We have an order from an underground repository for radioactive waste. They need an unpowered rail wagon that carries one container or pallet from the surface hall into the shaft cage and out again below, and they'll take about 25 a year. The plant's conveyor pushes it at 0.2 m/s. Payload is 20 t, standing on its corners. It has to take five footprints with nothing refitted between loads: 3,200 x 2,000, 3,000 x 1,700, 2,560 x 2,000, 1,600 x 2,000 and 1,600 x 1,700 mm. The crane sets a load down within 25 mm of true. If a container leaks, the wagon must keep the liquid in. It gets hosed down to decontaminate it.

Track is 1,435 gauge with the rails flush in the floor, and a rail may lie 5 mm low. The cage gives us 4.0 m by 2.6 m, a top edge no higher than 1.1 m over the rail, and 5 t for the empty wagon. Only the wheels may come within 50 mm of the floor, even when a load lands hard. Fully loaded, it must run into a track stop at 0.5 m/s without damage and without bouncing back. The conveyor grips a 50.8 mm round bar, 160 mm free, on the centreline 150 mm over the rail and 770 mm either side of the middle; it puts up with 40 mm of change in height. Trackside switches look sideways for a steel face 375 mm from the centreline, 100 to 250 mm up. The hall crane must be able to lift the whole empty wagon from above.

Aim for about 60,000 euros each to build. We're an ordinary heavy fabrication shop: cutting, forming, machining, welding and painting in house, with foundries, forges, moulders, platers, heat treaters and rail suppliers around us. Mind our limits: the lathe swings 350 mm and takes 500 between centres, the laser bed is 3.0 x 1.5 m, and the pickling bath is 2 m long.

The designer's answer:

**What the wagon must carry**

I plan on an empty mass of 4.1 t, so 24.1 t loaded.

- Wheel load: 24,100 x 9.81 / 4 = 59 kN.
- Load corner: 20,000 x 9.81 / 4 = 49 kN.
- Springs: without wheelsets and boxes about 23.1 t is sprung, or 56.6 kN a corner.
- Track stop at 0.5 m/s: 24,100 x 0.5² / 2 = 3,013 J.
- Side thrust: I assume 10% of the weight, 24 kN, or 12 kN an axle.

**Design decisions**

1. **A stepped tray takes all five footprints.** A flat deck with loose adapters would need refitting beside a radioactive load. Instead, four seats are nested at 894, 814, 738 and 662 mm over the rail; the 814 seat takes two footprints. Sloped guides leave 10 to 12 mm a side at their feet; the 1,600 x 2,000 load sits part way up its end guides and has 30 mm there. Their tops catch a load at least 28 mm off true, the least being at the ends of the longest container.

2. **The tray is a stainless weldment, the frame painted S355.** A stainless casting this long wants walls of about 25 mm. That would roughly double the tray's 1.9 t and bring the wagon to 6 t. Plate of 12.7 mm for floor and side walls, with hollow steps, stays within 5 t and needs no pattern. A stainless frame would add cost where no leak reaches, so the price aim keeps stainless mainly to the tray. The pan has no drain, and wash water is sucked out.

3. **The tray's weight stands on pads, and bolts hold it in place.** Nineteen pads lie over the cross members and girders. Each has a shim picked at a trial fit, so that welding distortion doesn't leave a pad idle. Six M20 bolts through the end aprons hold the tray. A 20 mm sponge strip round the deck is squeezed into a gap of 14.3 mm and keeps wash water out.

4. **Two deep girders, with the axle boxes outside the wheels.** Boxes between the wheels could stand only about 1,250 mm apart. Outside they stand at 1,896, and roll stiffness goes with the square: the inner layout has 43% of it. The shortest container loads each girder at 770 mm from the middle, with the axles at 1,250: 49 kN x 0.48 m = 23.5 kNm. A web of 7.94 x 518 mm has a modulus of 355 cm³, which gives 66 MPa from the payload, against a yield of 355.

5. **Wheels of 500 mm.** Keepers under the frame hold the wheelsets in when the wagon is lifted. Their bolt heads hang 150 mm below the axle, and the springs can sink 33 mm. With 450 mm wheels that leaves 42 mm over the floor, below the limit. With 500 it is 67. The lowest part is then the position target, at 57; a rail 5 mm low leaves it at least 52.

6. **Disc springs on each box.** A rigid frame on a low rail stands on three wheels. Two packs of 22 discs a corner give 2.64 kN/mm, so the payload sinks 49 / 2.64 = 18.6 mm. A bump stop ends travel at 33 mm. There a pack is pressed 35.7 mm from free and carries 47 kN, against 48 rated. That is 94 kN a corner, or 1.7 times the loaded weight.

7. **Boxes slide between greased bronze liners.** One end of an axle at its bump stop and the other on its keepers is 35.5 mm over 1,896, or 1.07 degrees. The shoes' lugs therefore bear on a 100 mm land and fall away by 2.5 mm to both ends. Picked shims behind the liners set the play and square the axles.

8. **A matched pair of taper bearings in each box.** The pair 32924 has a static rating of 610 kN, over ten times the 56.6 kN load and six times the 94 kN at the bump stop. Back to back, it holds the box square to its axle, so the seal runs true. Between the wheels the 120 mm axle sees 56.6 kN x 198 mm = 11.2 kNm, or 66 MPa of rotating bending. Side thrust at the rail adds 12 kN x 250 mm = 3 kNm, or 18 MPa. The wheelset is ordered for 240 kN an axle, against 118 loaded.

9. **Hydraulic buffers.** Springs or rubber would return much of the energy. Each bought absorber takes 2,200 J over its stroke; two share the stop at 1,506 J each. At 80% efficiency over 50 mm that is 1,506 / (0.8 x 0.05) = 38 kN a buffer. A plunger of 75 mm in a bronze bush keeps side loads off the absorber's rod. Pressed home, the buffers still stand 49 mm ahead of the tray's rim.

10. **Hollows are either open or air-tight.** The springs' bays are open below, where they can be washed and painted. The rest of each wheel housing, and each box-section cross member, is welded shut, soap tested at 0.2 bar through a tapped port, and plugged.

11. **No cables or hoses.** An upright steel angle serves the switches: its face looks across the track, so spring travel doesn't change the gap. Two round bars under the frame serve the conveyor.

**How 25 a year get made**

- *Frame plates, S355:* laser-cut, so no tooling. Girders and housing walls together are 3,244 mm long, over the bed's 3,000, so each girder is three plates, butt welded.
- *Tray plates, stainless 304 in its low-carbon grade:* laser-cut. Floor and side walls are each two plates, also for the bed. Leaning plates are cut square and stand on their rear edge, which leaves the groove for their weld; only the short cheeks and pallet stops are milled to bear flat. The tray is pickled by spraying, since it exceeds the bath.
- *Guide blocks, rims, cross members and liners:* sawn from stock sections; the liners' nose and groove are milled.
- *Axle boxes:* sand cast steel, 100 a year. With its guide shoes in one piece a box would swing 465 mm on the lathe, so the shoes are separate, milled from C45 bar and bolted on.
- *Pots, necks, caps, sleeves, plungers and spring pins:* turned. Pins are case-hardened and chromed; the sleeves' seal tracks are hardened and ground.
- *Bought:* wheelsets, pressed and gauged, because an axle is 1,956 mm long; bearings, seals, disc springs, absorbers, wipers, nipples, sponge strip and screws.

**Order of assembly**

1. Weld cross members between the girder webs. Build each housing outward from its wall, and weld bay and buffer pot all round while its side is off.
2. Add end plates, housing sides, covered feet, decks and pads.
3. Weld the tray level by level, grind and dye test its seams, pickle it, and stand it full of water for a day.
4. Try the tray on; pick and weld the pad shims; set, weld and tap the six bosses. Drill the guides from one jig. Soap test, plug, blast and paint.
5. Fit dowels, shims and liners.
6. Build boxes and bearings on to the wheelsets, hold the boxes upright on stands, add the spring packs, lower the frame and bolt on the keepers.
7. Screw in absorbers and necks, fit the target, lay the sponge strip, lower the tray and bolt it.

For service, a bearing cap comes off with two jacking screws, and a buffer unscrews from outside. With the tray off, hoist rings in the four outer bosses lift the frame.

**Check against the brief**

| Target | Verdict |
|---|---|
| 20 t payload | Girders, springs and bearings meet it by hand sums. The tray's steps and ribs, and the stress round the axle slots and spring seats, are to be tested under load. |
| Five footprints, no refitting | Met |
| Crane within 25 mm | Met, 28 at the worst place |
| Keeps leaks in | Closed floor; each tray to be water tested |
| Hosing down | Hollows are sealed or open, and the pan must be sucked dry; bearing seals and sponge strip to be tested |
| 1,435 gauge | Met: 1,426 over the flange roots, so 9 mm of play |
| Rail 5 mm low | Met; an empty wheel loses 5.3 of its 10 kN |
| 4.0 x 2.6 m, 1.1 m high | Met: 3.60 x 2.33, 0.97 |
| Under 5 t | 4.1 t estimated, to be weighed |
| 50 mm over the floor | Met, 57 at the bump stop and at least 52 with a low rail |
| Stop from 0.5 m/s, no rebound | Energy met with both buffers; rebound, and the bolted aprons that hold back tray and load, to be tested |
| Conveyor bars, switch face | Met; the bars sink 38 mm at most, low rail included, against 40, and the face still spans 100 to 250 |
| Lift empty wagon | Open until the wagon is weighed. With slings within 30 degrees of upright: 2.4 t a ring if two of four carry, rings rated 2.5 t. Above 4.3 t it needs stronger rings or steeper slings. |
| 25 a year | Not shown yet: the boxes need only one casting pattern, but the shop hours, above all for the tray's seams, must be worked out |
| 60,000 euros | Not costed. The painted frame, plate tray and bought wheelsets serve it; material, bought parts and labour must be priced before release. |

Still open: one buffer hit alone is good only to 0.43 m/s, short of the 0.5 asked. The buyer must tell us whether the track stop meets both buffers at once; if not, each absorber must be one that takes the full 3,013 J.

Known trade-offs: the springs have no soft first stage, which suits level plant track and no other. The tray has many hand-finished seams, and pads and liners need fitted shims.

design.py (build123d, millimetres) builds the pieces and their assembly, and ends with product, the parts list, where each made piece names the folder of its shop programs. Its other words: bodies: what moves as one, the first standing still; joins: how the copies of a body hold; joints: a tree, each at 0 in the pose drawn; stops: copies that meet at the end of a range; loops: pins that close a linkage; followers: pushed along until they touch; rolls: how it runs on the floor; springs: their two ends; order: each copy with the way it comes from, and how far; show: about six seconds of the product at work; along: threaded on before the wire is fixed; carries: the load of its use; yearly: how many are made in a year; spec: the ratings, loads, sizes and flows of such a product; tools: tool points with their payload; tolerances: datums, sizes and fits that matter, by piece. Part 1 of 2:

FILE: design.py
"""Unpowered rail wagon that carries one waste container of up to 20 t in a stepped stainless tray.

x lies across the track and y along it. Heights are given over the rail head, which is flush with the hall's
floor; the assembly stands with the bottom of the rails' flange grooves at z = 0.
"""

import math

from build123d import *


LENGTH, WIDTH, HEIGHT = 3600, 2330, 970
PAYLOAD_KG, EMPTY_KG = 20000, 4100

# Stock plate
T_1, T_3, T_5, T_6, T_8, T_10, T_13, T_16, T_19, T_25 = 1.52, 3.04, 4.76, 6.35, 7.94, 9.53, 12.7, 15.88, 19.05, 25.4

# Metric threads: pitch and clearance hole
PITCH = {4: 0.7, 8: 1.25, 10: 1.5, 12: 1.75, 16: 2, 20: 2.5}
CLEAR = {4: 4.5, 8: 9, 10: 11, 12: 13.5, 16: 17.5, 20: 22}
FINE_NIPPLE, FINE_PLUG, FINE_NECK, FINE_ABSORBER = 1, 1, 2, 2

# Tray: a weldment of stainless plate and bar with a closed floor, which keeps in whatever leaks from a load; wash water is sucked out.
# Every seam of the pan is welded unbroken, ground smooth and dye tested; then the tray is pickled by spraying, as no bath takes its length, and stands a day full of water.
SIDE_RIM, END_RIM, RIM_T, RIM_EDGE = 76.2, 63.5, 28.575, 2  # flat bars with round edges
RIM_STRIP, RIM_STRIP_LAND, RIM_STRIP_LEAN = (31.75, 12.7), 6, 30  # a bevelled bar blends the rim into the wall
RIM_X, RIM_Z = WIDTH / 2, HEIGHT - RIM_T
WALL_X = RIM_X - SIDE_RIM
TRAY_X, SEAM_Y = WALL_X + T_13, -810  # each side wall is two plates, butt welded
APRON_Z, APRON_R, HEEL = 550, 65, 16
BLOCK_W, STEP_H, TOP_H = 266.7, 63.5, 76.2  # the guide blocks are sawn from flat bar
LEVEL_A = HEIGHT - TOP_H  # the four seats, from the top; each is a plate on the guides of the next
LEVEL_B = LEVEL_A - T_16 - STEP_H
LEVEL_C = LEVEL_B - T_13 - STEP_H
LEVEL_D = LEVEL_C - T_13 - STEP_H
TRAY_FOOT = LEVEL_D - T_13
LEAD_IN, RISER_LEAN, LEDGE_LEAN, TOP_LEAN, END_LEAN = 20, 15, 30, 25, 12
FLOOR_X, WIDE_X, NARROW_X = 905, 1012, 862  # toes of the ledges, and of the guides for loads 2000 and 1700 wide
MEDIUM_Y, PALLET_Y, SHORT_Y = 1512, 1292, 810  # and for loads 3000, 2560 and 1600 long
STEP_B_Y, STEP_C_Y, STEP_D_Y = 1100, 610, 594  # where the side guides of each seat begin
NARROW_BACK, CHEEK_L, FLOOR_Y = 1015, 245, 880
RIB_X, RIB_SNIPE = 886, 15  # a rib over each girder; its cut corners clear the welds and air the room behind it
SOLE_WINDOW, SOLE_WINDOW_R = (840, 920, 1585), 20  # half width and ends; through it the steps are welded, and watched in the water test
STEP_VENT, STEP_VENT_AT = 20, (400, 1580)  # every hollow behind a step opens to the tray's dry underside
LIFT_THREAD, LIFT_AT = 20, (1138, 1490)  # in the rim, outside the pan, for four swivel hoist rings M20 of 2.5 t, which lift the tray or the whole empty wagon
TRAY_BOLT, TRAY_BOLT_PITCH, TRAY_BOLT_Z = 20, 620, 582

# Frame
AXLE_Y, AXLE_Z = 1250, 250
HOUSING_HALF = 372
END_Y, HOUSING_Y = AXLE_Y + HOUSING_HALF, AXLE_Y - HOUSING_HALF
SIDE_X, WEB_X, FRAME_FOOT = 1025, 890, 112
WALL_TOP = TRAY_FOOT - T_8 - T_6 - T_5  # shims, pads and deck lie between wall and tray
DECK_TOP = WALL_TOP + T_5
WEB_IN, SIDE_IN = WEB_X - T_8, SIDE_X - T_8
END_X, END_FACE = 1035, END_Y + T_10
CUT_LOW, CUT_HIGH, CUT_Z = 570, 510, 182
NOTCH_HALF, NOTCH_Z = 227, 395
WELD_LAND, CUT_R = 5, 5
WINDOW_HALF, WINDOW_Z, HORN_HALF = 190, 375, 245
HORN_IN, HORN_TOP = SIDE_IN - T_6, WALL_TOP - 2 * WELD_LAND  # with wall, guides and seat it boxes in the springs' bay, which is open below
AXLE_SLOT = 190
APRON_GAP = 6  # the slot behind each apron is open below and at both ends, and holds no water
APRON_IN = END_FACE + APRON_GAP
TRAY_Y, RIM_Y = APRON_IN + T_10, APRON_IN + END_RIM
BOSS_D, BOSS_L, BOSS_THREAD = 57.15, 50, 30  # at the tray's trial fit each boss is slid up to a 0.3 feeler on the apron and welded, then tapped blind through the apron's hole
BOSS_LEAD, BOSS_PLAY = (5, 3), 0.2  # its chamfer, across and along, takes more than the tray guides' play
DECK_LIP, DECK_VENT, DECK_VENT_AT = 25, 12, (400, 385, 1100)  # the room under the tray breathes and drains through the deck
TRAY_SEAL, TRAY_SEAL_EDGE = 20, 2  # a square sponge strip all round the deck, which the tray's weight squeezes by 29 %
GIRDER_FLANGE, FLANGE_Y = 90, 980  # it runs on past the girder's butt welds
MEMBER, MEMBER_WALL, MEMBER_R, MEMBER_Y = (101.6, 152.4), T_5, 9.5, 770
PLUG_D, PLUG_L = 10, 8  # DIN 906; its port vents a hollow during welding, and takes the air of the soap test at 0.2 bar
MEMBER_PORT_X, FOOT_PORT = 500, (910, 290)
TIE_Z = 270  # the two lower cross members
PAD, PAD_SHIM = (150, 90), (130, 70)  # each shim is picked, 5 to 11 thick, to the gap measured under the tray at a trial fit
PAD_PITCH, PAD_ROW, END_PAD_Y = 405, 5, 1400  # a row on each upper cross member, so that the floor also bears a load that is spread over it
CENTRING, CENTRING_LEAD = (80, 150, 15), (26, 45)  # foot, height and tip of a tray guide; run and rise of its ramp
CENTRING_PLAY, CENTRING_X = 2, 700  # the guides are set to the measured windows of their own tray
CARRIER_D, CARRIER_Z, CARRIER_GAP, CARRIER_NOSE = 50.8, 150, 160, 42
TARGET_X, TARGET_W, TARGET_REACH, TARGET_Z, TARGET_H = 300, 150, 120, 90, 215  # it stands upright, so that the springs don't change the switch's gap
TARGET_R, TARGET_SCREW, TARGET_PITCH, TARGET_SLOT = 6, 10, 60, 31
TARGET_PAD = (140, 80)
NAME_PLATE, NAME_SCREW, NAME_EDGE = (220, 115), 4, 7
NAME_END, NAME_SIDE = (-283, 424), (-90, 484)

# Suspension
BOX_X, BOX_HALF, BOX_HIGH, BOX_DEEP = 948, 116, 125, 48
SHOE_BAR, SHOE_FACE = (82.55, 63.5), 56  # the box is three pieces, since the lathe swings 350
SHOE_BACK, SHOE_MID = SHOE_FACE - SHOE_BAR[1], SHOE_FACE - SHOE_BAR[1] / 2
SHOE_HALF, LUG_HALF = 186, 196  # a lug on each side of the liner takes the side thrust
LUG_LAND, LUG_RELIEF = 100, 2.5
SHOE_SCREW, SHOE_SCREW_Y, SHOE_BORE_D, SHOE_GRIP = 16, 70, 26, 36
JACK_LUG = (60, 30, 22)
BOX_CAST_HALF, BOX_CORNER, BOX_STOCK, CORE_D, DRAFT, CAST_R = 123, 12, 4, 152, 1, 8
GUIDE_PLAY, SIDE_PLAY, DROOP, BUMP = 1, 1.5, 2.5, 33  # the payload takes 18.6 of the travel, and the stop is met at 1.7 g
LINER_IN = SHOE_HALF + GUIDE_PLAY
GUIDE_IN = LINER_IN + T_13 + T_3  # liner and shim; the shims are picked, 0 to 6 thick, to set the play and square the axles
LINER_W, LINER_H, LINER_Z, LINER_SCREW, LINER_PITCH = 41.275, 270, 277, 8, 95  # flat bar
LINER_NOSE, LINER_LEAD, LINER_WEAR = 15, 30, 3  # length and angle of its lead-in; how deep screws and dowels lie below its face
LINER_DOWEL, LINER_DOWELS, DOWEL_PLAY = (16, 28), (-55, 60), 0.1  # they take the side thrust; one jig drills all eight guides after welding
GUIDE_Y, LINER_THREAD, DOWEL_DEEP = GUIDE_IN + T_25 / 2, 17.5, 19  # the guide's holes are blind, since a sealed cell lies behind it
LINER_X, GROOVE_W = BOX_X + SHOE_MID, LINER_W + 2 * SIDE_PLAY
NIPPLE_D, NIPPLE_THREAD, NIPPLE_Y, NIPPLE_Z, GREASE_D = 10, 5.5, 212, 300, 5
VENT_SCREW, VENT_SCREW_Z = 4, 335  # it shuts the vent of the seal-welded lap behind the horn plate
DISCS, DISC_OD, DISC_ID, DISC_T, DISC_SET, SHIM_T = 22, 100, 51, 6, 177.7, 4  # DIN 2093 A 100; the shims are picked to even the wheel loads
PACK_H, PACK_Y = DISC_SET + 2 * SHIM_T, 66
SEAT_Z = AXLE_Z + BOX_HIGH + PACK_H
SEAT_HALF, SEAT_HOLE = GUIDE_IN + T_19, 75  # a pin sways by 9 as its axle rocks and shifts, and the welded seat may stray by 3
CUP_D, CUP_H, CUP_DEEP = 88.9, 46, 41  # it shuts a pin's hole off from the housing's sealed room
PIN_D, PIN_H, PIN_SHANK, PIN_DEPTH, PIN_NOSE = 50.2, 208, 40, 32, 12
STOP_W = 90
KEEPER_TOP, FOOT_T = AXLE_Z - BOX_HIGH - DROOP, T_19
HOUSING_FOOT = KEEPER_TOP + FOOT_T
KEEPER_TOE, KEEPER_END, FOOT_TOE, FOOT_X, KEEPER_W = 168, 363, 213, 1022, 88
KEEPER_BOLT, KEEPER_BOLTS, KEEPER_BOLT_X = 16, (265, 320), 965
COVER_BAR, COVER_L, COVER_POCKET = (44.45, 25.4), 100, (18, 12)  # it shuts the keeper bolts' holes off from the sealed room

# Wheelset: it comes pressed and gauged from the wheel works, whose lathe takes the axle's length
WHEEL_D = 2 * AXLE_Z  # the axle lies at the middle of the box's face
WHEEL_BACK, WHEEL_W, FLANGE, RIM_DEEP, WHEEL_WEB = 688, 102, 25, 32, 26  # for 1435 gauge
RAIL = FLANGE  # the rail head, over the bottom of its groove
HUB_D, HUB_X, HUB_L = 195, 700, 152
AXLE_D, COLLAR_D, COLLAR_W, COLLAR_R = 120, 150, 16, 14  # each wheel is pressed home against a collar
WHEEL_SEAT = 135  # H7/v6, 0.16 to 0.23 tight, which holds 390 kN at the least
BEARING_D, BEARING_OD, BEARING_W, OUTER_W = 120, 165, 66, 54  # two 32924 back to back, which hold the box square to its axle
BEARING_GRIP, OUTER_ABUTMENT, SEAT_RELIEF = 0.034, 160, (166, 3)  # on a journal of n6
SHOULDER_X, SHOULDER_R, AXLE_END = 855, 2.5, 978  # three screws at 60 N m clamp bearing and sleeve against the axle's shoulder with 70 kN
SEAL_D, SEAL_OD, SEAL_W = 140, 170, 12  # DIN 3760; its lip faces out, so that wash water stays out and old grease can leave
SEAL_Z = SEAL_W - BOX_DEEP
FLINGER_D, FLINGER_T, FLINGER_GAP, ABUTMENT_D = 176, 6, 3, 134
SLEEVE_L = BOX_X - BEARING_W / 2 - SHOULDER_X
CLAMP_D, CLAMP_T, CLAMP_PILOT, CLAMP_SCREW, CLAMP_SINK, CLAMP_PCD = 134, 12, 1.5, 12, 27, 70  # for ISO 10642 M12
CAP_D, CAP_T, CAP_BORE, CAP_MOUTH, CAP_FLOAT, CAP_PLAY = 222, 8, 148, 8, 0.4, 0.1
CAP_SCREW, CAP_PCD, CAP_NIPPLE_Y = 10, 200, 68
RING_CORD, RING_GROOVE, RING_Z = 4, (158.6, 5.4), -7  # O-ring 155 x 4

# Buffers
BUFFER_X, BUFFER_Z, BUFFER_Y, STROKE = 900, 465, END_FACE, 50
HEAD_D, HEAD_Z, HEAD_R = 75, LENGTH / 2 - BUFFER_Y, 6
NECK_D, NECK_L, NECK_R, NECK_ROOT, HEX_AF, HEX_T = 108, 110, 5, 4, 120, 18
NECK_THREAD, NECK_SPIGOT, THREAD_L, NECK_BORE, NECK_STOP, NECK_LIP = 100, 68, 24, 90, 59, 78
BUSH_OD, BUSH_L, BUSH_GRIP, BUSH_PLAY, WIPER_W = 85, 38, 0.09, 0.2, 7
BUSH_SEAT = BUSH_L + WIPER_W
PLUNGER_COLLAR, PLUNGER_COLLAR_T, PLUNGER_BORE = 88, 8, 50
COLLAR_BACK = NECK_STOP - PLUNGER_COLLAR_T
ABSORBER_D, ABSORBER_L, ABSORBER_OUT = 64, 140, 225
ROD_D, ROD_IN, BUTTON = 20, 40, (48, 20)
POT_D, POT_BOTTOM, POT_VENT, POT_TURN = 120.65, 12, 8, 32  # the vent lies below, turned inboard of the wall and its sealed room
POT_FLOOR = COLLAR_BACK - STROKE - ABSORBER_L  # at the stroke's end the plunger's collar meets the absorber's body

PRESS, EDGE = 0.06, 1  # interference of pins; lead-in chamfers

LOW = (Align.CENTER, Align.CENTER, Align.MIN)
HIGH = (Align.CENTER, Align.CENTER, Align.MAX)


def run(rise, angle):
    """How far a face that leans by angle moves over that rise."""
    return rise * math.tan(math.radians(angle))


def span(x0, x1, y0, y1):
    """A rectangle between its edges, in the open sketch."""
    return Polygon((x0, y0), (x1, y0), (x1, y1), (x0, y1), align=None)


def corners_at(*points):
    return [v for v in vertices() if any(abs(v.X - x) + abs(v.Y - y) < 0.01 for x, y in points)]


def turned(*points):
    """A round piece from its section, (diameter, z) or (diameter, z, corner radius)."""
    with BuildPart(mode=Mode.PRIVATE) as piece:
        with BuildSketch(Plane.XZ):
            Polygon(*[(p[0] / 2, p[1]) for p in points], align=None)
            for d, z, r in (p for p in points if len(p) == 3):
                fillet(corners_at((d / 2, z)), r)
        revolve(axis=Axis.Z)
    return piece.part


def drilled(d, depth, thread=0, thread_depth=0):
    """The room of a blind hole that runs down from z = 0, with the drill's point and its thread."""
    mouth = [(thread, 0), (thread, -thread_depth), (d, -thread_depth)] if thread else [(d, 0)]
    return turned((0, 0), *mouth, (d, -depth), (0, -depth - run(d / 2, 31)))


def tapped(size, depth):
    return drilled(size - PITCH[size], depth + 3 * PITCH[size], size, depth)


def up_slope(height, lean, behind=0):
    """How far up a leaning plate, from its toe, its face is that high; with its thickness as behind, its back."""
    return height / math.cos(math.radians(lean)) + run(behind, lean)


def lift(lean, thickness=T_13):
    """A leaning plate stands on its rear edge, and its front edge this high; the wedge between is the groove of its weld."""
    return thickness * math.sin(math.radians(lean))


# Tray. Flat pieces lie about z = 0. Upright ones have y as their height over the rail, leaning ones as the way up from their toe.

TRAY_BOLTS = [-TRAY_BOLT_PITCH, 0, TRAY_BOLT_PITCH]
NARROW_TOP, WIDE_TOP = NARROW_X + run(STEP_H, LEAD_IN), WIDE_X + run(STEP_H, LEAD_IN)
BLOCK_END, RISER_H = STEP_D_Y + BLOCK_W, LEVEL_B - T_13 - LEVEL_D
LONG_Y = APRON_IN - T_10 * math.cos(math.radians(END_LEAN)) - run(TOP_H, END_LEAN)  # toe of the guide for loads 3200 long


def make_tray_floor():
    """The two halves are butt welded over the middle cross member."""
    with BuildPart() as floor:
        with BuildSketch():
            span(-WALL_X, WALL_X, 0, FLOOR_Y)
        extrude(amount=T_13 / 2, both=True)
    return floor.part


def make_tray_sole():
    """It carries the floor's flat underside on to the tray's end, for pads and seal."""
    half, near, far = SOLE_WINDOW
    with BuildPart() as sole:
        with BuildSketch():
            span(-WALL_X, WALL_X, FLOOR_Y, APRON_IN)
            with Locations((0, (near + far) / 2)):
                RectangleRounded(2 * half, far - near, SOLE_WINDOW_R, mode=Mode.SUBTRACT)
        extrude(amount=T_13 / 2, both=True)
    return sole.part


def make_tray_rib():
    with BuildPart() as rib:
        with BuildSketch():
            span(BLOCK_END, APRON_IN, LEVEL_D, LEVEL_D + RISER_H)
            chamfer(vertices().group_by(Axis.X)[-1], RIB_SNIPE)
        extrude(amount=T_13 / 2, both=True)
    return rib.part


def make_tray_cross_rib():
    """It takes the corners of a load 3000 x 1700 to the end pads."""
    with BuildPart() as rib:
        with BuildSketch():
            span(T_13 / 2 - RIB_X, RIB_X - T_13 / 2, LEVEL_D, LEVEL_D + RISER_H)
            chamfer(vertices(), RIB_SNIPE)
        extrude(amount=T_13 / 2, both=True)
    return rib.part


def make_tray_side(way):
    """From the seam to the end toward way * x, where it has a heel behind the apron."""
    with BuildPart() as side:
        with BuildSketch():
            span(*sorted((SEAM_Y, way * APRON_IN)), TRAY_FOOT, RIM_Z)
            span(*sorted((way * (APRON_IN - HEEL), way * APRON_IN)), APRON_Z + APRON_R, TRAY_FOOT)
        extrude(amount=T_13 / 2, both=True)
    return side.part


def make_long_tray_side():
    return make_tray_side(1)


def make_short_tray_side():
    return make_tray_side(-1)


def make_tray_end():
    """Its lower part is the apron, which hangs over the frame's end plate."""
    with BuildPart() as end:
        with BuildSketch():
            span(-TRAY_X, TRAY_X, APRON_Z, RIM_Z)
            fillet(vertices().group_by(Axis.Y)[0], APRON_R)
            with Locations([(x, TRAY_BOLT_Z) for x in TRAY_BOLTS]):
                Circle(CLEAR[TRAY_BOLT] / 2, mode=Mode.SUBTRACT)
        extrude(amount=T_10 / 2, both=True)
    return end.part


def make_guide_block(length, high, lean):
    """It stands on z = 0, with the toe of its leaning face on the y axis."""
    with BuildPart() as block:
        with BuildSketch(Plane.XZ):
            Polygon((0, 0), (length, 0), (length, high), (run(high, lean), high), align=None)
        extrude(amount=BLOCK_W / 2, both=True)
    return block.part


NARROW_BLOCK, WIDE_BLOCK, CORNER_BLOCK = (NARROW_BACK - NARROW_X, STEP_H, LEAD_IN), (WALL_X - WIDE_X, STEP_H, LEAD_IN), (WALL_X - WIDE_X, TOP_H, TOP_LEAN)


def make_narrow_block():
    return make_guide_block(*NARROW_BLOCK)


def make_wide_block():
    return make_guide_block(*WIDE_BLOCK)


def make_corner_block():
    return make_guide_block(*CORNER_BLOCK)


def make_ledge_slope():
    with BuildPart() as slope:
        with BuildSketch():
            span(-STEP_D_Y, STEP_D_Y, up_slope(0, LEDGE_LEAN, T_13), up_slope(STEP_H, LEDGE_LEAN))
        extrude(amount=T_13 / 2, both=True)
    return slope.part


def make_ledge_top():
    with BuildPart() as top:
        with BuildSketch():
            span(FLOOR_X + run(STEP_H, LEDGE_LEAN), WALL_X, 0, STEP_D_Y)
            span(NARROW_TOP, WALL_X, STEP_D_Y, BLOCK_END)
            mirror(about=Plane.XZ)
        extrude(amount=T_13 / 2, both=True)
    return top.part


def make_lower_riser():
    """Its ends follow the narrow block, the ledge and the wide block."""
    back, top, ledge = lambda height: up_slope(height, RISER_LEAN, T_13), up_slope(RISER_H, RISER_LEAN), LEVEL_C - LEVEL_D
    with BuildPart() as riser:
        with BuildSketch():
            Polygon((0, back(0)), (NARROW_X, back(0)), (NARROW_TOP, back(STEP_H)), (NARROW_TOP, back(ledge)), (WIDE_X, back(ledge)),
                    (WIDE_TOP - run(lift(RISER_LEAN), LEAD_IN), top), (0, top), align=None)
            mirror(about=Plane.YZ)
        extrude(amount=T_13 / 2, both=True)
    return riser.part


def make_shelf():
    with BuildPart() as shelf:
        with BuildSketch():
            span(0, WIDE_TOP, SHORT_Y + run(RISER_H, RISER_LEAN), APRON_IN)
            span(WIDE_TOP, WALL_X, STEP_C_Y, APRON_IN)
            with Locations(STEP_VENT_AT):
                Circle(STEP_VENT / 2, mode=Mode.SUBTRACT)
            mirror(about=Plane.YZ)
        extrude(amount=T_13 / 2, both=True)
    return shelf.part


def make_guide_plate_blank(length):
    high = up_slope(STEP_H / 2, LEAD_IN, T_13 / 2)
    shift = high * math.sin(math.radians(LEAD_IN))
    with BuildPart() as blank:
        with BuildSketch():
            Polygon((shift - length / 2, -high), (shift + length / 2, -high), (length / 2 - shift, high), (-length / 2 - shift, high), align=None)
        extrude(amount=T_13 / 2, both=True)
    return blank.part


def make_guide_plate(length):
    """A short leaning plate, about its own middle. A corner of the longest load stands over it, so foot and top are milled to bear flat."""
    with BuildPart() as plate:
        add(make_guide_plate_blank(length))
        with Locations(Rot(LEAD_IN, 0, 0)):
            Box(2 * length, STEP_H, STEP_H, mode=Mode.INTERSECT)
    return plate.part


GUIDE_PLATE_T, GUIDE_PLATE_TUCK = T_13 / math.cos(math.radians(LEAD_IN)), run(lift(LEAD_IN), LEAD_IN)  # its level thickness; how far one edge of an end stands before the other
STOP_L = WIDE_X - NARROW_X - GUIDE_PLATE_T - GUIDE_PLATE_TUCK


def make_step_cheek():
    """The side guide of a load 3000 x 1700."""
    return make_guide_plate(CHEEK_L)


def make_pallet_stop():
    """It leans between the back of a step cheek and a wide block."""
    return make_guide_plate(STOP_L)


def make_riser(toe_x, side_lean, high, lean, thickness):
    """A plate that leans between two side guides."""
    foot, top, top_x = up_slope(0, lean, thickness), up_slope(high, lean), toe_x + run(high - lift(lean, thickness), side_lean)
    with BuildPart() as riser:
        with BuildSketch():
            Polygon((-toe_x, foot), (toe_x, foot), (top_x, top), (-top_x, top), align=None)
        extrude(amount=thickness / 2, both=True)
    return riser.part


def make_upper_riser():
    return make_riser(NARROW_X, LEAD_IN, STEP_H, LEAD_IN, T_13)


def make_top_riser():
    return make_riser(WIDE_X, TOP_LEAN, TOP_H, END_LEAN, T_10)


def make_top_step():
    with BuildPart() as step:
        with BuildSketch():
            span(0, NARROW_TOP, MEDIUM_Y + run(STEP_H, LEAD_IN), APRON_IN)
            span(NARROW_TOP, WIDE_TOP, PALLET_Y + run(STEP_H, LEAD_IN), APRON_IN)
            span(WIDE_TOP, WALL_X, STEP_B_Y, APRON_IN)
            mirror(about=Plane.YZ)
            with Locations((0, APRON_IN)):
                Circle(STEP_VENT / 2, mode=Mode.SUBTRACT)
        extrude(amount=T_16 / 2, both=True)
    return step.part


def make_rim_bar(inner, outer, width):
    """A mitred bar along x, from its half lengths; its inner edge lies on y = 0."""
    with BuildPart() as bar:
        with BuildSketch():
            Polygon((-inner, 0), (inner, 0), (outer, width), (-outer, width), align=None)
        extrude(amount=RIM_T / 2, both=True)
        with BuildSketch(Plane.YZ):
            with Locations((width / 2, 0)):
                RectangleRounded(width, RIM_T, RIM_EDGE)
        extrude(amount=outer, both=True, mode=Mode.INTERSECT)
    return bar.part


LIFT_HOLES = [(way * LIFT_AT[1], LIFT_AT[0] - WALL_X) for way in (-1, 1)]


def make_side_rim():
    with BuildPart() as rim:
        add(make_rim_bar(APRON_IN, RIM_Y, SIDE_RIM))
        with Locations(LIFT_HOLES):
            Hole(LIFT_THREAD / 2)
    return rim.part


def make_end_rim():
    return make_rim_bar(WALL_X, RIM_X, END_RIM)


def make_rim_strip(half):
    """A mitred bar along x, with its back on z = 0 and its lower edge on y = 0."""
    high, thick = RIM_STRIP
    with BuildPart() as strip:
        with BuildSketch(Plane.XZ):
            Polygon((-half, 0), (half, 0), (half + thick, thick), (-half - thick, thick), align=None)
        extrude(amount=-high)
        with BuildSketch(Plane.YZ):
            Polygon((0, RIM_STRIP_LAND), (high, RIM_STRIP_LAND + run(high, RIM_STRIP_LEAN)), (0, high), align=None)
        extrude(amount=half + high, both=True, mode=Mode.SUBTRACT)
    return strip.part


def make_side_rim_strip():
    return make_rim_strip(TRAY_Y)


def make_end_rim_strip():
    return make_rim_strip(TRAY_X)


# Frame. Its flat pieces lie as the tray's do.


def make_apron_boss():
    """z = 0 is the face that the apron is bolted to. With the tray off, hoist rings in the four outer bosses lift the frame."""
    across, along = BOSS_LEAD
    with BuildPart() as boss:
        add(turned((0, -BOSS_L), (BOSS_D, -BOSS_L), (BOSS_D, -along), (BOSS_D - 2 * across, 0), (0, 0)))
        add(tapped(TRAY_BOLT, BOSS_THREAD), mode=Mode.SUBTRACT)
    return boss.part


def name_holes(at=(0, 0)):
    return [(at[0] + i * (NAME_PLATE[0] / 2 - NAME_EDGE), at[1] + j * (NAME_PLATE[1] / 2 - NAME_EDGE)) for i in (-1, 1) for j in (-1, 1)]


def make_name_plate():
    with BuildPart() as plate:
        with BuildSketch():
            RectangleRounded(*NAME_PLATE, 3)
            with Locations(name_holes()):
                Circle(CLEAR[NAME_SCREW] / 2, mode=Mode.SUBTRACT)
        extrude(amount=T_1 / 2, both=True)
    return plate.part


def make_side_web():
    with BuildPart() as web:
        with BuildSketch():
            span(-HOUSING_Y, HOUSING_Y, FRAME_FOOT, WALL_TOP)
        extrude(amount=T_8 / 2, both=True)
        with Locations(name_holes(NAME_SIDE)):
            Hole(NAME_SCREW / 2)
    return web.part


def make_girder_flange():
    with BuildPart() as flange:
        with BuildSketch():
            Rectangle(2 * FLANGE_Y, GIRDER_FLANGE)
        extrude(amount=T_8 / 2, both=True)
    return flange.part


def make_housing_wall():
    """The girder's end, inboard of an axle box; +x points to the wagon's end. The laser's table is shorter than a girder"""
    pot_end = BUFFER_Y + POT_FLOOR - POT_BOTTOM - AXLE_Y
    pot_chord = 2 * math.sqrt((POT_D / 2) ** 2 - (BUFFER_X - WEB_X) ** 2)  # the buffer pot lies on the edges of its notch, and is welded all round
    with BuildPart() as wall:
        with BuildSketch():
            span(-HOUSING_HALF, HOUSING_HALF, HOUSING_FOOT, WALL_TOP)
            with Locations((HOUSING_HALF, BUFFER_Z)):
                RectangleRounded(2 * (HOUSING_HALF - pot_end), pot_chord, CUT_R, mode=Mode.SUBTRACT)
            SlotCenterToCenter(2 * (AXLE_Z + BUMP), AXLE_SLOT, rotation=90, mode=Mode.SUBTRACT)
        extrude(amount=T_8 / 2, both=True)
    return wall.part


def make_housing_side():
    with BuildPart() as side:
        with BuildSketch():
            span(-HOUSING_HALF, HOUSING_HALF, HOUSING_FOOT, WALL_TOP)
            RectangleRounded(2 * NOTCH_HALF, 2 * NOTCH_Z, CUT_R, mode=Mode.SUBTRACT)
        extrude(amount=T_8 / 2, both=True)
    return side.part


def make_housing_cheek():
    with BuildPart() as cheek:
        with BuildSketch():
            span((WEB_X - SIDE_IN) / 2, (SIDE_IN - WEB_X) / 2, HOUSING_FOOT, WALL_TOP)
        extrude(amount=T_8 / 2, both=True)
    return cheek.part


def make_horn_plate():
    with BuildPart() as horn:
        with BuildSketch():
            span(-HORN_HALF, HORN_HALF, HOUSING_FOOT, HORN_TOP)
            RectangleRounded(2 * WINDOW_HALF, 2 * WINDOW_Z, CUT_R, mode=Mode.SUBTRACT)
        extrude(amount=T_6 / 2, both=True)
        with Locations((-NIPPLE_Y, NIPPLE_Z), (NIPPLE_Y, NIPPLE_Z)):
            Hole(NIPPLE_D / 2)
        with Locations((-NIPPLE_Y, VENT_SCREW_Z), (NIPPLE_Y, VENT_SCREW_Z)):
            Hole(VENT_SCREW / 2)
    return horn.part


LINER_SCREWS = [-LINER_PITCH, 0, LINER_PITCH]
GREASE_DEEP, GREASE_CROSS, VENT_DEEP = HORN_IN - LINER_X + 8, NIPPLE_Y - GUIDE_IN + 3, 5


def make_guide(hand):
    """x is the distance from the wagon's middle; the liner lies on the face toward hand * z."""
    on_face = lambda y: Plane((LINER_X, y, hand * T_25 / 2), z_dir=(0, 0, hand))
    on_edge = lambda y: Plane((HORN_IN, y, hand * (GUIDE_Y - NIPPLE_Y)), z_dir=(1, 0, 0))
    with BuildPart() as guide:
        with BuildSketch():
            span(WEB_X, HORN_IN, HOUSING_FOOT, SEAT_Z)
        extrude(amount=T_25 / 2, both=True)
        with Locations([on_face(LINER_Z + y) for y in LINER_SCREWS]):
            add(tapped(LINER_SCREW, LINER_THREAD), mode=Mode.SUBTRACT)
        with Locations([on_face(LINER_Z + y) for y in LINER_DOWELS]):
            add(drilled(LINER_DOWEL[0], DOWEL_DEEP), mode=Mode.SUBTRACT)
        with Locations(on_edge(VENT_SCREW_Z)):
            add(drilled(GREASE_D, VENT_DEEP), mode=Mode.SUBTRACT)
        with Locations(on_edge(NIPPLE_Z)):
            add(drilled(GREASE_D, GREASE_DEEP), mode=Mode.SUBTRACT)
        with Locations(on_face(NIPPLE_Z)):
            add(drilled(GREASE_D, GREASE_CROSS), mode=Mode.SUBTRACT)
    return guide.part


def make_left_guide():
    return make_guide(1)


def make_right_guide():
    return make_guide(-1)


SINK_D = 18 + 2 * LINER_WEAR  # for ISO 10642 M8
GREASE_HOLE, GREASE_GROOVE, GREASE_Y = 8, (6.35, 1.5), NIPPLE_Z - LINER_Z  # the groove leads grease across the face to both edges
NOSE_TIP, NOSE_ROOT, NOSE_RUN = -LINER_H / 2, LINER_NOSE - LINER_H / 2, run(LINER_NOSE, LINER_LEAD)


def make_liner():
    """Its lower end tapers on the face and both edges, and finds the shoe as the frame comes down."""
    with BuildPart() as liner:
        with BuildSketch():
            Polygon((0, NOSE_TIP), (LINER_W / 2 - NOSE_RUN, NOSE_TIP), (LINER_W / 2, NOSE_ROOT), (LINER_W / 2, LINER_H / 2), (0, LINER_H / 2), align=None)
            mirror(about=Plane.YZ)
        extrude(amount=T_13 / 2, both=True)
        with BuildSketch(Plane.YZ):
            Polygon((NOSE_TIP, T_13 / 2 - NOSE_RUN), (NOSE_ROOT, T_13 / 2), (NOSE_TIP, T_13 / 2), align=None)
        extrude(amount=LINER_W, both=True, mode=Mode.SUBTRACT)
        with Locations([(0, y, T_13 / 2) for y in LINER_SCREWS]):
            CounterSinkHole(CLEAR[LINER_SCREW] / 2, SINK_D / 2, counter_sink_angle=90)
        with Locations([(0, y) for y in LINER_DOWELS]):
            Hole((LINER_DOWEL[0] + DOWEL_PLAY) / 2)
        with Locations((0, GREASE_Y, T_13 / 2)):
            Hole(GREASE_HOLE / 2)
            Box(LINER_W, *GREASE_GROOVE, align=HIGH, mode=Mode.SUBTRACT)
    return liner.part


def make_liner_shim():
    with BuildPart() as shim:
        with BuildSketch():
            RectangleRounded(LINER_W, LINER_H - 2 * LINER_NOSE, 2)
            with Locations([(0, y) for y in (*LINER_SCREWS, GREASE_Y)]):
                Circle(CLEAR[LINER_SCREW] / 2, mode=Mode.SUBTRACT)
            with Locations([(0, y) for y in LINER_DOWELS]):
                Circle(CLEAR[LINER_DOWEL[0]] / 2, mode=Mode.SUBTRACT)
        extrude(amount=T_3 / 2, both=True)
    return shim.part


def make_spring_seat():
    with BuildPart() as seat:
        with BuildSketch():
            span(WEB_X - BOX_X, HORN_IN - BOX_X, -SEAT_HALF, SEAT_HALF)
            with Locations((0, -PACK_Y), (0, PACK_Y)):
                Circle(SEAT_HOLE / 2, mode=Mode.SUBTRACT)
        extrude(amount=T_19 / 2, both=True)
    return seat.part


def make_pin_cup():
    """z = 0 is its mouth, which looks down on the spring seat."""
    with BuildPart() as cup:
        add(turned((SEAT_HOLE, 0), (CUP_D, 0), (CUP_D, CUP_H), (0, CUP_H), (0, CUP_DEEP), (SEAT_HOLE, CUP_DEEP, 1.2)))
    return cup.part


def make_seat_gusset():
    with BuildPart() as gusset:
        with BuildSketch():
            span((WEB_X - HORN_IN) / 2, (HORN_IN - WEB_X) / 2, SEAT_Z + T_19, WALL_TOP)
        extrude(amount=T_10 / 2, both=True)
    return gusset.part


def make_bump_stop():
    with BuildPart() as stop:
        with BuildSketch():
            span(-STOP_W / 2, STOP_W / 2, AXLE_Z + BOX_HIGH + BUMP, SEAT_Z)
            fillet(vertices().group_by(Axis.Y)[0], CUT_R)
        extrude(amount=T_19 / 2, both=True)
    return stop.part


KEEPER_HOLES = [(KEEPER_BOLT_X - BOX_X, y) for y in KEEPER_BOLTS]
PORT_HOLE = (FOOT_PORT[0] - BOX_X, FOOT_PORT[1])


def make_foot_plate():
    """It shuts a cell of the housing from below. Both cells and the room over the spring seat are one air-tight room."""
    with BuildPart() as foot:
        with BuildSketch():
            span(WEB_IN - BOX_X, FOOT_X - BOX_X, FOOT_TOE, HOUSING_HALF)
        extrude(amount=FOOT_T / 2, both=True)
        with Locations(KEEPER_HOLES):
            Hole(KEEPER_BOLT / 2)
        with Locations(PORT_HOLE):
            Hole(PLUG_D / 2)
    return foot.part


COVER_Y = sum(KEEPER_BOLTS) / 2
COVER_HOLES = [(0, y - COVER_Y) for y in KEEPER_BOLTS]


def make_bolt_cover():
    """z = 0 lies on the foot plate."""
    wide, thick = COVER_BAR
    with BuildPart() as cover:
        Box(wide, COVER_L, thick, align=HIGH)
        with Locations(COVER_HOLES):
            add(drilled(*COVER_POCKET), mode=Mode.SUBTRACT)
    return cover.part


def make_keeper():
    with BuildPart() as keeper:
        with BuildSketch():
            span(FOOT_X - KEEPER_W - BOX_X, FOOT_X - BOX_X, KEEPER_TOE, KEEPER_END)
            fillet(vertices(), 3)
            with Locations(KEEPER_HOLES):
                Circle(CLEAR[KEEPER_BOLT] / 2, mode=Mode.SUBTRACT)
        extrude(amount=T_13 / 2, both=True)
    return keeper.part


def make_end_plate():
    with BuildPart() as plate:
        with BuildSketch():
            Polygon((-END_X, FRAME_FOOT), (-CUT_LOW, FRAME_FOOT), (-CUT_HIGH, CUT_Z), (CUT_HIGH, CUT_Z), (CUT_LOW, FRAME_FOOT),
                    (END_X, FRAME_FOOT), (END_X, WALL_TOP), (-END_X, WALL_TOP), align=None)
            fillet(vertices(), CUT_R)
            with Locations((-BUFFER_X, BUFFER_Z), (BUFFER_X, BUFFER_Z)):
                Circle(POT_MOUTH / 2 + EDGE, mode=Mode.SUBTRACT)
            with Locations([(x, TRAY_BOLT_Z) for x in TRAY_BOLTS]):
                Circle((BOSS_D + BOSS_PLAY) / 2, mode=Mode.SUBTRACT)
        extrude(amount=T_10 / 2, both=True)
        with Locations(name_holes(NAME_END)):
            Hole(NAME_SCREW / 2)
    return plate.part


def make_cross_member():
    with BuildPart() as member:
        with BuildSketch(Plane.YZ):
            RectangleRounded(*MEMBER, MEMBER_R)
            RectangleRounded(MEMBER[0] - 2 * MEMBER_WALL, MEMBER[1] - 2 * MEMBER_WALL, MEMBER_R - MEMBER_WALL, mode=Mode.SUBTRACT)
        extrude(amount=WEB_IN, both=True)
        with Locations((MEMBER_PORT_X, 0, -MEMBER[1] / 2)):
            Cylinder(PLUG_D / 2, 2 * MEMBER_WALL, align=LOW, mode=Mode.SUBTRACT)
    return member.part


GIRDER_DECK_X, HOUSING_DECK_X = WEB_X + DECK_LIP, SIDE_X - WELD_LAND
HOUSING_DECK_Y, DECK_END = HOUSING_Y + WELD_LAND, END_FACE - WELD_LAND


def make_middle_deck():
    x, y, _ = DECK_VENT_AT
    with BuildPart() as deck:
        with BuildSketch():
            span(-GIRDER_DECK_X, GIRDER_DECK_X, 0, MEMBER_Y)
            with Locations((-x, y), (x, y)):
                Circle(DECK_VENT / 2, mode=Mode.SUBTRACT)
        extrude(amount=T_5 / 2, both=True)
    return deck.part


def make_end_deck():
    x, _, y = DECK_VENT_AT
    with BuildPart() as deck:
        with BuildSketch():
            span(-GIRDER_DECK_X, GIRDER_DECK_X, MEMBER_Y, HOUSING_DECK_Y)
            span(-HOUSING_DECK_X, HOUSING_DECK_X, HOUSING_DECK_Y, DECK_END)
            with Locations((-x, y), (x, y)):
                Circle(DECK_VENT / 2, mode=Mode.SUBTRACT)
        extrude(amount=T_5 / 2, both=True)
    return deck.part


def make_tray_pad():
    with BuildPart() as pad:
        with BuildSketch():
            RectangleRounded(*PAD, 2 * CUT_R)
        extrude(amount=T_6 / 2, both=True)
    return pad.part


def make_pad_shim():
    with BuildPart() as shim:
        with BuildSketch():
            RectangleRounded(*PAD_SHIM, CUT_R)
        extrude(amount=T_8 / 2, both=True)
    return shim.part


def make_tray_guide():
    """Steers the edge of a window in the tray's sole, which passes on the -x side, into place before the aprons reach the frame."""
    (foot, high, tip), (ramp, rise) = CENTRING, CENTRING_LEAD
    with BuildPart() as guide:
        with BuildSketch():
            Polygon((0, 0), (foot, 0), (ramp + tip, high), (ramp, high), (0, high - rise), align=None)
            fillet(corners_at((ramp + tip, high), (ramp, high), (0, high - rise)), CUT_R)
        extrude(amount=T_10 / 2, both=True)
    return guide.part


TIE_FOOT = TIE_Z - MEMBER[1] / 2


def make_carrier_cheek():
    with BuildPart() as cheek:
        with BuildSketch():
            span(-CARRIER_NOSE, CARRIER_NOSE, CARRIER_Z, TIE_FOOT)
            with Locations((0, CARRIER_Z)):
                Circle(CARRIER_NOSE)
        extrude(amount=T_13 / 2, both=True)
    return cheek.part


def make_carrier_pin():
    with BuildPart() as pin:
        Cylinder(CARRIER_D / 2, CARRIER_GAP)
    return pin.part


TARGET_HOLES = [(-TARGET_PITCH / 2, 0), (TARGET_PITCH / 2, 0)]


def make_target_pad():
    with BuildPart() as pad:
        with BuildSketch():
            RectangleRounded(*TARGET_PAD, CUT_R)
        extrude(amount=T_19 / 2, both=True)
        with Locations(TARGET_HOLES):
            Hole(TARGET_SCREW / 2)
    return pad.part


def make_position_target():
    """An angle: its slotted leg lies on z = 0, with the screws at the origin, and the sensed face looks to -x, across the track."""
    half = TARGET_W / 2
    with BuildPart() as target:
        with BuildSketch(Plane.XZ.offset(TIE_Z - TARGET_Z)):
            Polygon((half, 0), (half, T_5), (T_5 - half, T_5), (T_5 - half, TARGET_REACH), (-half, TARGET_REACH), (-half, 0), align=None)
            fillet(corners_at((T_5 - half, T_5)), TARGET_R)
            fillet(corners_at((-half, 0)), TARGET_R + T_5)
        extrude(amount=TARGET_H, dir=(0, 1, 0))
        with BuildSketch():
            with Locations(TARGET_HOLES):
                SlotOverall(TARGET_SLOT, CLEAR[TARGET_SCREW])
        extrude(amount=T_5, mode=Mode.SUBTRACT)
    return target.part


# Running gear: z points outward along the axle, y up.

JOURNAL, SEAT_LEAD = BEARING_D + BEARING_GRIP, 3
AXLE_PROFILE = [
    (AXLE_D, HUB_X - COLLAR_W, COLLAR_R), (COLLAR_D, HUB_X - COLLAR_W), (COLLAR_D, HUB_X), (WHEEL_SEAT, HUB_X, 1.5), (WHEEL_SEAT, SHOULDER_X - SEAT_LEAD),
    (WHEEL_SEAT - EDGE, SHOULDER_X), (JOURNAL, SHOULDER_X, SHOULDER_R), (JOURNAL, AXLE_END - EDGE), (JOURNAL - 2 * EDGE, AXLE_END),
]
CLAMP_HOLES = [(CLAMP_PCD / 2 * math.cos(math.radians(a)), CLAMP_PCD / 2 * math.sin(math.radians(a))) for a in (90, 210, 330)]
CLAMP_THREAD, CENTRE_HOLE = 26, (8, 14, 17)  # tapped depth; drill, depth and countersink of a centre


def make_axle():
    with BuildPart() as axle:
        add(turned((0, -AXLE_END), *[(d, -z, *r) for d, z, *r in AXLE_PROFILE[::-1]], *AXLE_PROFILE, (0, AXLE_END)))
        for way in (-1, 1):
            with Locations([Plane((x, y, way * AXLE_END), z_dir=(0, 0, way)) for x, y in CLAMP_HOLES]):
                add(tapped(CLAMP_SCREW, CLAMP_THREAD), mode=Mode.SUBTRACT)
            with Locations(Plane((0, 0, way * AXLE_END), z_dir=(0, 0, way))):
                add(drilled(*CENTRE_HOLE[:2]), mode=Mode.SUBTRACT)
                Cone(0, CENTRE_HOLE[2] / 2, run(CENTRE_HOLE[2] / 2, 60), align=HIGH, mode=Mode.SUBTRACT)
    return axle.part


def make_wheel():
    """z = 0 is the back of the flange."""
    hub, rim_in, web = HUB_X - WHEEL_BACK, WHEEL_D - 2 * RIM_DEEP, (WHEEL_W - WHEEL_WEB) / 2
    with BuildPart() as wheel:
        add(turned((WHEEL_SEAT + 4 * EDGE, hub), (HUB_D, hub, 5), (HUB_D, web, 15), (rim_in, web, 20), (rim_in, 0, 5), (WHEEL_D + 2 * FLANGE, 0, 9),
                   (WHEEL_D + 2 * FLANGE, FLANGE - 5, 9), (WHEEL_D, FLANGE, 10), (WHEEL_D, WHEEL_W - 4), (WHEEL_D - 8, WHEEL_W), (rim_in, WHEEL_W, 5),
                   (rim_in, web + WHEEL_WEB, 20), (HUB_D, web + WHEEL_WEB, 30), (HUB_D - 10, hub + HUB_L, 5), (WHEEL_SEAT, hub + HUB_L), (WHEEL_SEAT, hub + 2 * EDGE)))
    return wheel.part


FLINGER_Z = -BOX_DEEP - FLINGER_GAP + BEARING_W / 2
SLEEVE_BORE, SLEEVE_NOSE, SLEEVE_MOUTH = BEARING_D - 0.02, 6, 3  # it is shrunk on, so that no water passes under it; its mouth clears the shoulder's radius
TRACK_END, TRACK_STOCK = FLINGER_Z + 2, 0.4  # the grinding stops short of the flinger


def make_seal_sleeve():
    """z = 0 bears on the inner ring."""
    with BuildPart() as sleeve:
        add(turned((SLEEVE_BORE + EDGE, 0), (ABUTMENT_D, 0), (SEAL_D, -SLEEVE_NOSE), (SEAL_D, TRACK_END), (SEAL_D + TRACK_STOCK, TRACK_END),
                   (SEAL_D + TRACK_STOCK, FLINGER_Z, 1.2), (FLINGER_D - EDGE, FLINGER_Z), (FLINGER_D, FLINGER_Z - EDGE / 2),
                   (FLINGER_D, FLINGER_Z - FLINGER_T), (SEAL_D, FLINGER_Z - FLINGER_T, 1.2), (SEAL_D, EDGE - SLEEVE_L), (SEAL_D - 2 * EDGE, -SLEEVE_L),
                   (SLEEVE_BORE + 2 * SLEEVE_MOUTH, -SLEEVE_L), (SLEEVE_BORE, SLEEVE_MOUTH - SLEEVE_L), (SLEEVE_BORE, -EDGE / 2)))
    return sleeve.part


CLAMP_PILOT_D = BEARING_D - 0.2

def make_axle_end_plate():
    pilot = CLAMP_PILOT_D
    with BuildPart() as plate:
        add(turned((0, -CLAMP_PILOT), (pilot - EDGE, -CLAMP_PILOT), (pilot, EDGE / 2 - CLAMP_PILOT), (pilot, 0), (CLAMP_D, 0), (CLAMP_D, CLAMP_T - EDGE), (CLAMP_D - 2 * EDGE, CLAMP_T), (0, CLAMP_T)))
        with Locations([(x, y, CLAMP_T) for x, y in CLAMP_HOLES]):
            CounterSinkHole(CLEAR[CLAMP_SCREW] / 2, CLAMP_SINK / 2, counter_sink_angle=90)
    return plate.part


CAP_HOLES = [(CAP_PCD / 2 * math.cos(math.radians(a)), CAP_PCD / 2 * math.sin(math.radians(a))) for a in (0, 45, 135, 180, 225, 315)]  # the heads stay under the horn plate
JACK_HOLES = [(0, -CAP_PCD / 2), (0, CAP_PCD / 2)]  # tapped, for two screws that push the cap off
CAP_THREAD, SHOE_THREAD = 18, 28
SHOE_HOLES = [(way * SHOE_SCREW_Y, SHOE_MID) for way in (-1, 1)]
BOX_SEAT, SEAT_STOCK, SEAT_FLOOR = BEARING_OD + 0.034, 0.4, -OUTER_W / 2  # G7
SEAT_END = SEAT_FLOOR + SEAT_RELIEF[1]
BOX_BORE = [
    (BEARING_OD + 2 * EDGE, BOX_DEEP), (BOX_SEAT, BOX_DEEP - 3 * EDGE), (BOX_SEAT, SEAT_END), (SEAT_RELIEF[0], SEAT_END), (SEAT_RELIEF[0], SEAT_FLOOR),
    (OUTER_ABUTMENT, SEAT_FLOOR), (OUTER_ABUTMENT, SEAL_Z), (SEAL_OD, SEAL_Z), (SEAL_OD, 1.5 * EDGE - BOX_DEEP), (SEAL_OD + EDGE, -BOX_DEEP),
]
CORE_PROFILE = [(BEARING_OD - 2 * BOX_STOCK, BOX_DEEP + BOX_STOCK), (BEARING_OD - 2 * BOX_STOCK, SEAT_FLOOR + BOX_STOCK), (CORE_D, SEAT_FLOOR), (CORE_D, -BOX_DEEP)]
PIN_HOLE = PIN_DEPTH + 2


def make_axle_box_blank():
    """The casting's outside, with stock on its front, top and sides."""
    width, drop, deep = JACK_LUG
    with BuildPart() as blank:
        with BuildSketch(Plane.XY.offset(BOX_DEEP + BOX_STOCK)):
            span(-BOX_CAST_HALF, BOX_CAST_HALF, -BOX_HIGH, BOX_HIGH + BOX_STOCK)
            fillet(vertices(), BOX_CORNER)
        extrude(amount=-2 * BOX_DEEP - BOX_STOCK, taper=DRAFT)
        with BuildSketch(Plane.XY.offset(BOX_DEEP + BOX_STOCK)):
            with Locations((0, -BOX_HIGH)):
                RectangleRounded(width, 2 * drop, CAST_R)
        extrude(amount=-deep - BOX_STOCK, taper=DRAFT)
        fillet([e for e in blank.edges() if abs(e.center().Y + BOX_HIGH) < 1 and abs(e.center().X) <= width / 2 and e.center().Z < BOX_DEEP], 4)
    return blank.part


def make_axle_box():
    with BuildPart() as box:
        add(make_axle_box_blank())
        split(bisect_by=Plane.XY.offset(BOX_DEEP), keep=Keep.BOTTOM)
        split(bisect_by=Plane.ZX.offset(BOX_HIGH), keep=Keep.BOTTOM)
        with BuildSketch(Plane.XY.offset(SHOE_BACK)):  # a rebate each side, whose shoulder takes the shoe's thrust
            span(BOX_HALF, SHOE_HALF, -2 * BOX_HIGH, BOX_HIGH)
            span(-SHOE_HALF, -BOX_HALF, -2 * BOX_HIGH, BOX_HIGH)
        extrude(amount=2 * BOX_DEEP, mode=Mode.SUBTRACT)
        add(turned((0, BOX_DEEP), *BOX_BORE, (0, -BOX_DEEP)), mode=Mode.SUBTRACT)
        with Locations([(x, y, BOX_DEEP) for x, y in CAP_HOLES]):
            add(tapped(CAP_SCREW, CAP_THREAD), mode=Mode.SUBTRACT)
        with Locations([Plane((way * BOX_HALF, y, z), z_dir=(way, 0, 0)) for way in (-1, 1) for y, z in SHOE_HOLES]):
            add(tapped(SHOE_SCREW, SHOE_THREAD), mode=Mode.SUBTRACT)
        with Locations([Plane((way * PACK_Y, BOX_HIGH, 0), z_dir=(0, 1, 0)) for way in (-1, 1)]):
            add(turned((0, 0), (PIN_SHANK + 2 * EDGE, 0), (PIN_SHANK, -EDGE), (PIN_SHANK, -PIN_HOLE), (0, -PIN_HOLE)), mode=Mode.SUBTRACT)
    return box.part


LUG_LINE = [(-BOX_HIGH, GROOVE_W / 2 + LUG_RELIEF), (-LUG_LAND / 2, GROOVE_W / 2), (LUG_LAND / 2, GROOVE_W / 2), (BOX_HIGH, GROOVE_W / 2 + LUG_RELIEF)]


def make_guide_shoe():
    with BuildPart() as shoe:
        with BuildSketch(Plane.XZ):
            span(BOX_HALF, LUG_HALF, SHOE_BACK, SHOE_FACE)
        extrude(amount=BOX_HIGH, both=True)
        with BuildSketch(Plane.YZ.offset(SHOE_HALF)):
            Polygon(*[(y, SHOE_MID - off) for y, off in LUG_LINE], *[(y, SHOE_MID + off) for y, off in LUG_LINE[::-1]], align=None)
        extrude(amount=LUG_HALF - SHOE_HALF, mode=Mode.SUBTRACT)
        with Locations([Plane((SHOE_HALF, y, z), z_dir=(1, 0, 0)) for y, z in SHOE_HOLES]):
            CounterBoreHole(CLEAR[SHOE_SCREW] / 2, SHOE_BORE_D / 2, SHOE_HALF - BOX_HALF - SHOE_GRIP)
    return shoe.part


CAP_SPIGOT, CAP_REACH = BEARING_OD - CAP_PLAY, BOX_DEEP - OUTER_W / 2 - CAP_FLOAT
CAP_HOLLOW = [(OUTER_ABUTMENT, -CAP_REACH), (OUTER_ABUTMENT, CAP_MOUTH - CAP_REACH), (CAP_BORE, CAP_MOUTH - CAP_REACH), (CAP_BORE, 0, 1.2)]  # its mouth clears the cage


def make_bearing_cap():
    """z = 0 lies on the box's face."""
    groove, wide = RING_GROOVE
    with BuildPart() as cap:
        add(turned((0, 0), *CAP_HOLLOW[::-1], (CAP_SPIGOT - EDGE, -CAP_REACH), (CAP_SPIGOT, EDGE - CAP_REACH),
                   (CAP_SPIGOT, RING_Z - wide / 2), (groove, RING_Z - wide / 2), (groove, RING_Z + wide / 2), (CAP_SPIGOT, RING_Z + wide / 2),
                   (CAP_SPIGOT, 0, 0.4), (CAP_D, 0), (CAP_D, CAP_T - EDGE), (CAP_D - 2 * EDGE, CAP_T), (0, CAP_T)))
        with Locations(CAP_HOLES):
            Hole(CLEAR[CAP_SCREW] / 2)
        with Locations(JACK_HOLES):
            Hole(CAP_SCREW / 2)
        with Locations((0, CAP_NIPPLE_Y)):
            Hole(NIPPLE_D / 2)
    return cap.part


PIN_RELIEF = (PIN_SHANK - 1, 3)


def make_spring_pin():
    shank, (root, wide) = PIN_SHANK + PRESS, PIN_RELIEF
    with BuildPart() as pin:
        add(turned((0, -PIN_DEPTH), (shank - 2 * EDGE, -PIN_DEPTH), (shank, 2 * EDGE - PIN_DEPTH), (shank, -wide / 2), (root + wide, -wide / 2), (root + wide, 0),
                   (PIN_D, 0), (PIN_D, PIN_H - PIN_NOSE), (PIN_D - PIN_NOSE / 2, PIN_H), (0, PIN_H)))
        with Locations((0, 0, -wide / 2)):
            Torus((root + wide) / 2, wide / 2, mode=Mode.SUBTRACT)
    return pin.part


# Buffers: z points out of the end plate, whose outer face is z = 0.

NECK_RELIEF = NECK_THREAD - 3
POT_THREAD = (THREAD_L + 2 - NECK_SPIGOT, -NECK_SPIGOT - 3)  # from, to; it lies clear of the welds
POT_MOUTH, POT_RELIEF, POT_SUMP = NECK_THREAD + 1, 6, 10
ABSORBER_THREAD, ABSORBER_RELIEF = (POT_THREAD[1] - POT_SUMP, POT_FLOOR + 8), ABSORBER_D + 1
VENT_Z = POT_THREAD[1] - POT_SUMP / 2


def make_buffer_pot():
    (start, end), (step, inner_end) = POT_THREAD, ABSORBER_THREAD
    with BuildPart() as pot:
        add(turned((POT_MOUTH + 2 * EDGE, -T_10), (POT_D, -T_10), (POT_D, POT_FLOOR - POT_BOTTOM, CUT_R), (0, POT_FLOOR - POT_BOTTOM), (0, POT_FLOOR),
                   (ABSORBER_RELIEF, POT_FLOOR), (ABSORBER_RELIEF, inner_end), (ABSORBER_D, inner_end), (ABSORBER_D, step), (POT_MOUTH, step), (POT_MOUTH, end),
                   (NECK_THREAD, end), (NECK_THREAD, start), (POT_MOUTH, start), (POT_MOUTH, -T_10 - EDGE)))
        with Locations(Plane((0, -POT_D / 2, VENT_Z), z_dir=(0, -1, 0))):
            Hole(POT_VENT / 2, POT_D / 2)
    return pot.part


HEX_D = 138  # over the corners, as turned


def make_buffer_neck():
    thread_end = THREAD_L - NECK_SPIGOT
    with BuildPart() as neck:
        add(turned((NECK_BORE + EDGE, -NECK_SPIGOT), (NECK_RELIEF, -NECK_SPIGOT), (NECK_THREAD, 1.5 - NECK_SPIGOT), (NECK_THREAD, thread_end), (NECK_RELIEF, thread_end),
                   (NECK_RELIEF, thread_end + POT_RELIEF), (NECK_THREAD, thread_end + POT_RELIEF), (NECK_THREAD, 0, 0.4), (HEX_D, 0), (HEX_D, HEX_T), (NECK_D, HEX_T, NECK_ROOT), (NECK_D, NECK_L, NECK_R),
                   (BUSH_OD + EDGE, NECK_L), (BUSH_OD, NECK_L - EDGE), (BUSH_OD, NECK_L - BUSH_SEAT), (NECK_LIP, NECK_L - BUSH_SEAT), (NECK_LIP, NECK_STOP),
                   (NECK_BORE, NECK_STOP), (NECK_BORE, EDGE / 2 - NECK_SPIGOT)))
        with BuildSketch(Plane.XY.offset(-NECK_SPIGOT)):
            RegularPolygon(HEX_AF / 2, 6, major_radius=False, rotation=30)
        extrude(amount=NECK_SPIGOT + NECK_L, mode=Mode.INTERSECT)
    return neck.part


def make_buffer_bush():
    outer = BUSH_OD + BUSH_GRIP
    with BuildPart() as bush:
        add(turned((HEAD_D + EDGE, 0), (outer, 0), (outer, 2 * EDGE - BUSH_L), (outer - EDGE, -BUSH_L), (HEAD_D + EDGE, -BUSH_L), (HEAD_D, EDGE / 2 - BUSH_L), (HEAD_D, -EDGE / 2)))
    return bush.part


BUTTON_Z = POT_FLOOR + ABSORBER_OUT


def make_buffer_plunger():
    head = HEAD_D - BUSH_PLAY
    with BuildPart() as plunger:
        add(turned((0, BUTTON_Z), (PLUNGER_BORE, BUTTON_Z), (PLUNGER_BORE, COLLAR_BACK + EDGE), (PLUNGER_BORE + 2 * EDGE, COLLAR_BACK), (PLUNGER_COLLAR, COLLAR_BACK),
                   (PLUNGER_COLLAR, NECK_STOP - EDGE), (PLUNGER_COLLAR - 2 * EDGE, NECK_STOP), (head, NECK_STOP, 1.2), (head, HEAD_Z, HEAD_R), (0, HEAD_Z)))
    return plunger.part


# Bought pieces


def make_inner_ring():
    """Both cones, their spacer, rollers and cages are one body"""
    half = BEARING_W / 2
    row = [(134, 6), (150.2, 6), (159.4, 26), (141, 26), (141, half), (BEARING_D, half, 1.5)]
    with BuildPart() as ring:
        add(turned(*[(d, -z, *r) for d, z, *r in row[::-1]], *row))
    return ring.part


def make_outer_ring():
    """Both cups and their spacer are one body"""
    half = OUTER_W / 2
    cup = [(BEARING_OD, half, 0.6), (OUTER_ABUTMENT, half), (149.4, 4)]
    with BuildPart() as ring:
        add(turned(*[(d, -z, *r) for d, z, *r in cup[::-1]], *cup))
    return ring.part


def make_shaft_seal():
    room, w = SEAL_OD - SEAL_D, SEAL_W
    case = [(0.93, 0), (1, 0.1), (1, 0.9), (0.93, 1), (0.76, 1), (0.72, 0.95), (0.72, 0.28)]
    lip = [(0.3, 0.28), (0.25, 0.42), (0.42, 0.6), (0.42, 0.75), (0.3, 0.95), (0.23, 0.95), (0, 0.72), (0.205, 0.28), (0.22, 0)]
    with BuildPart() as seal:
        add(turned(*[(SEAL_D + a * room, b * w) for a, b in case], *[(SEAL_D + 2 * a * w, b * w) for a, b in lip]))
    return seal.part


def make_o_ring():
    with BuildPart() as ring:
        Torus((RING_GROOVE[0] + RING_CORD) / 2, RING_CORD / 2)
    return ring.part
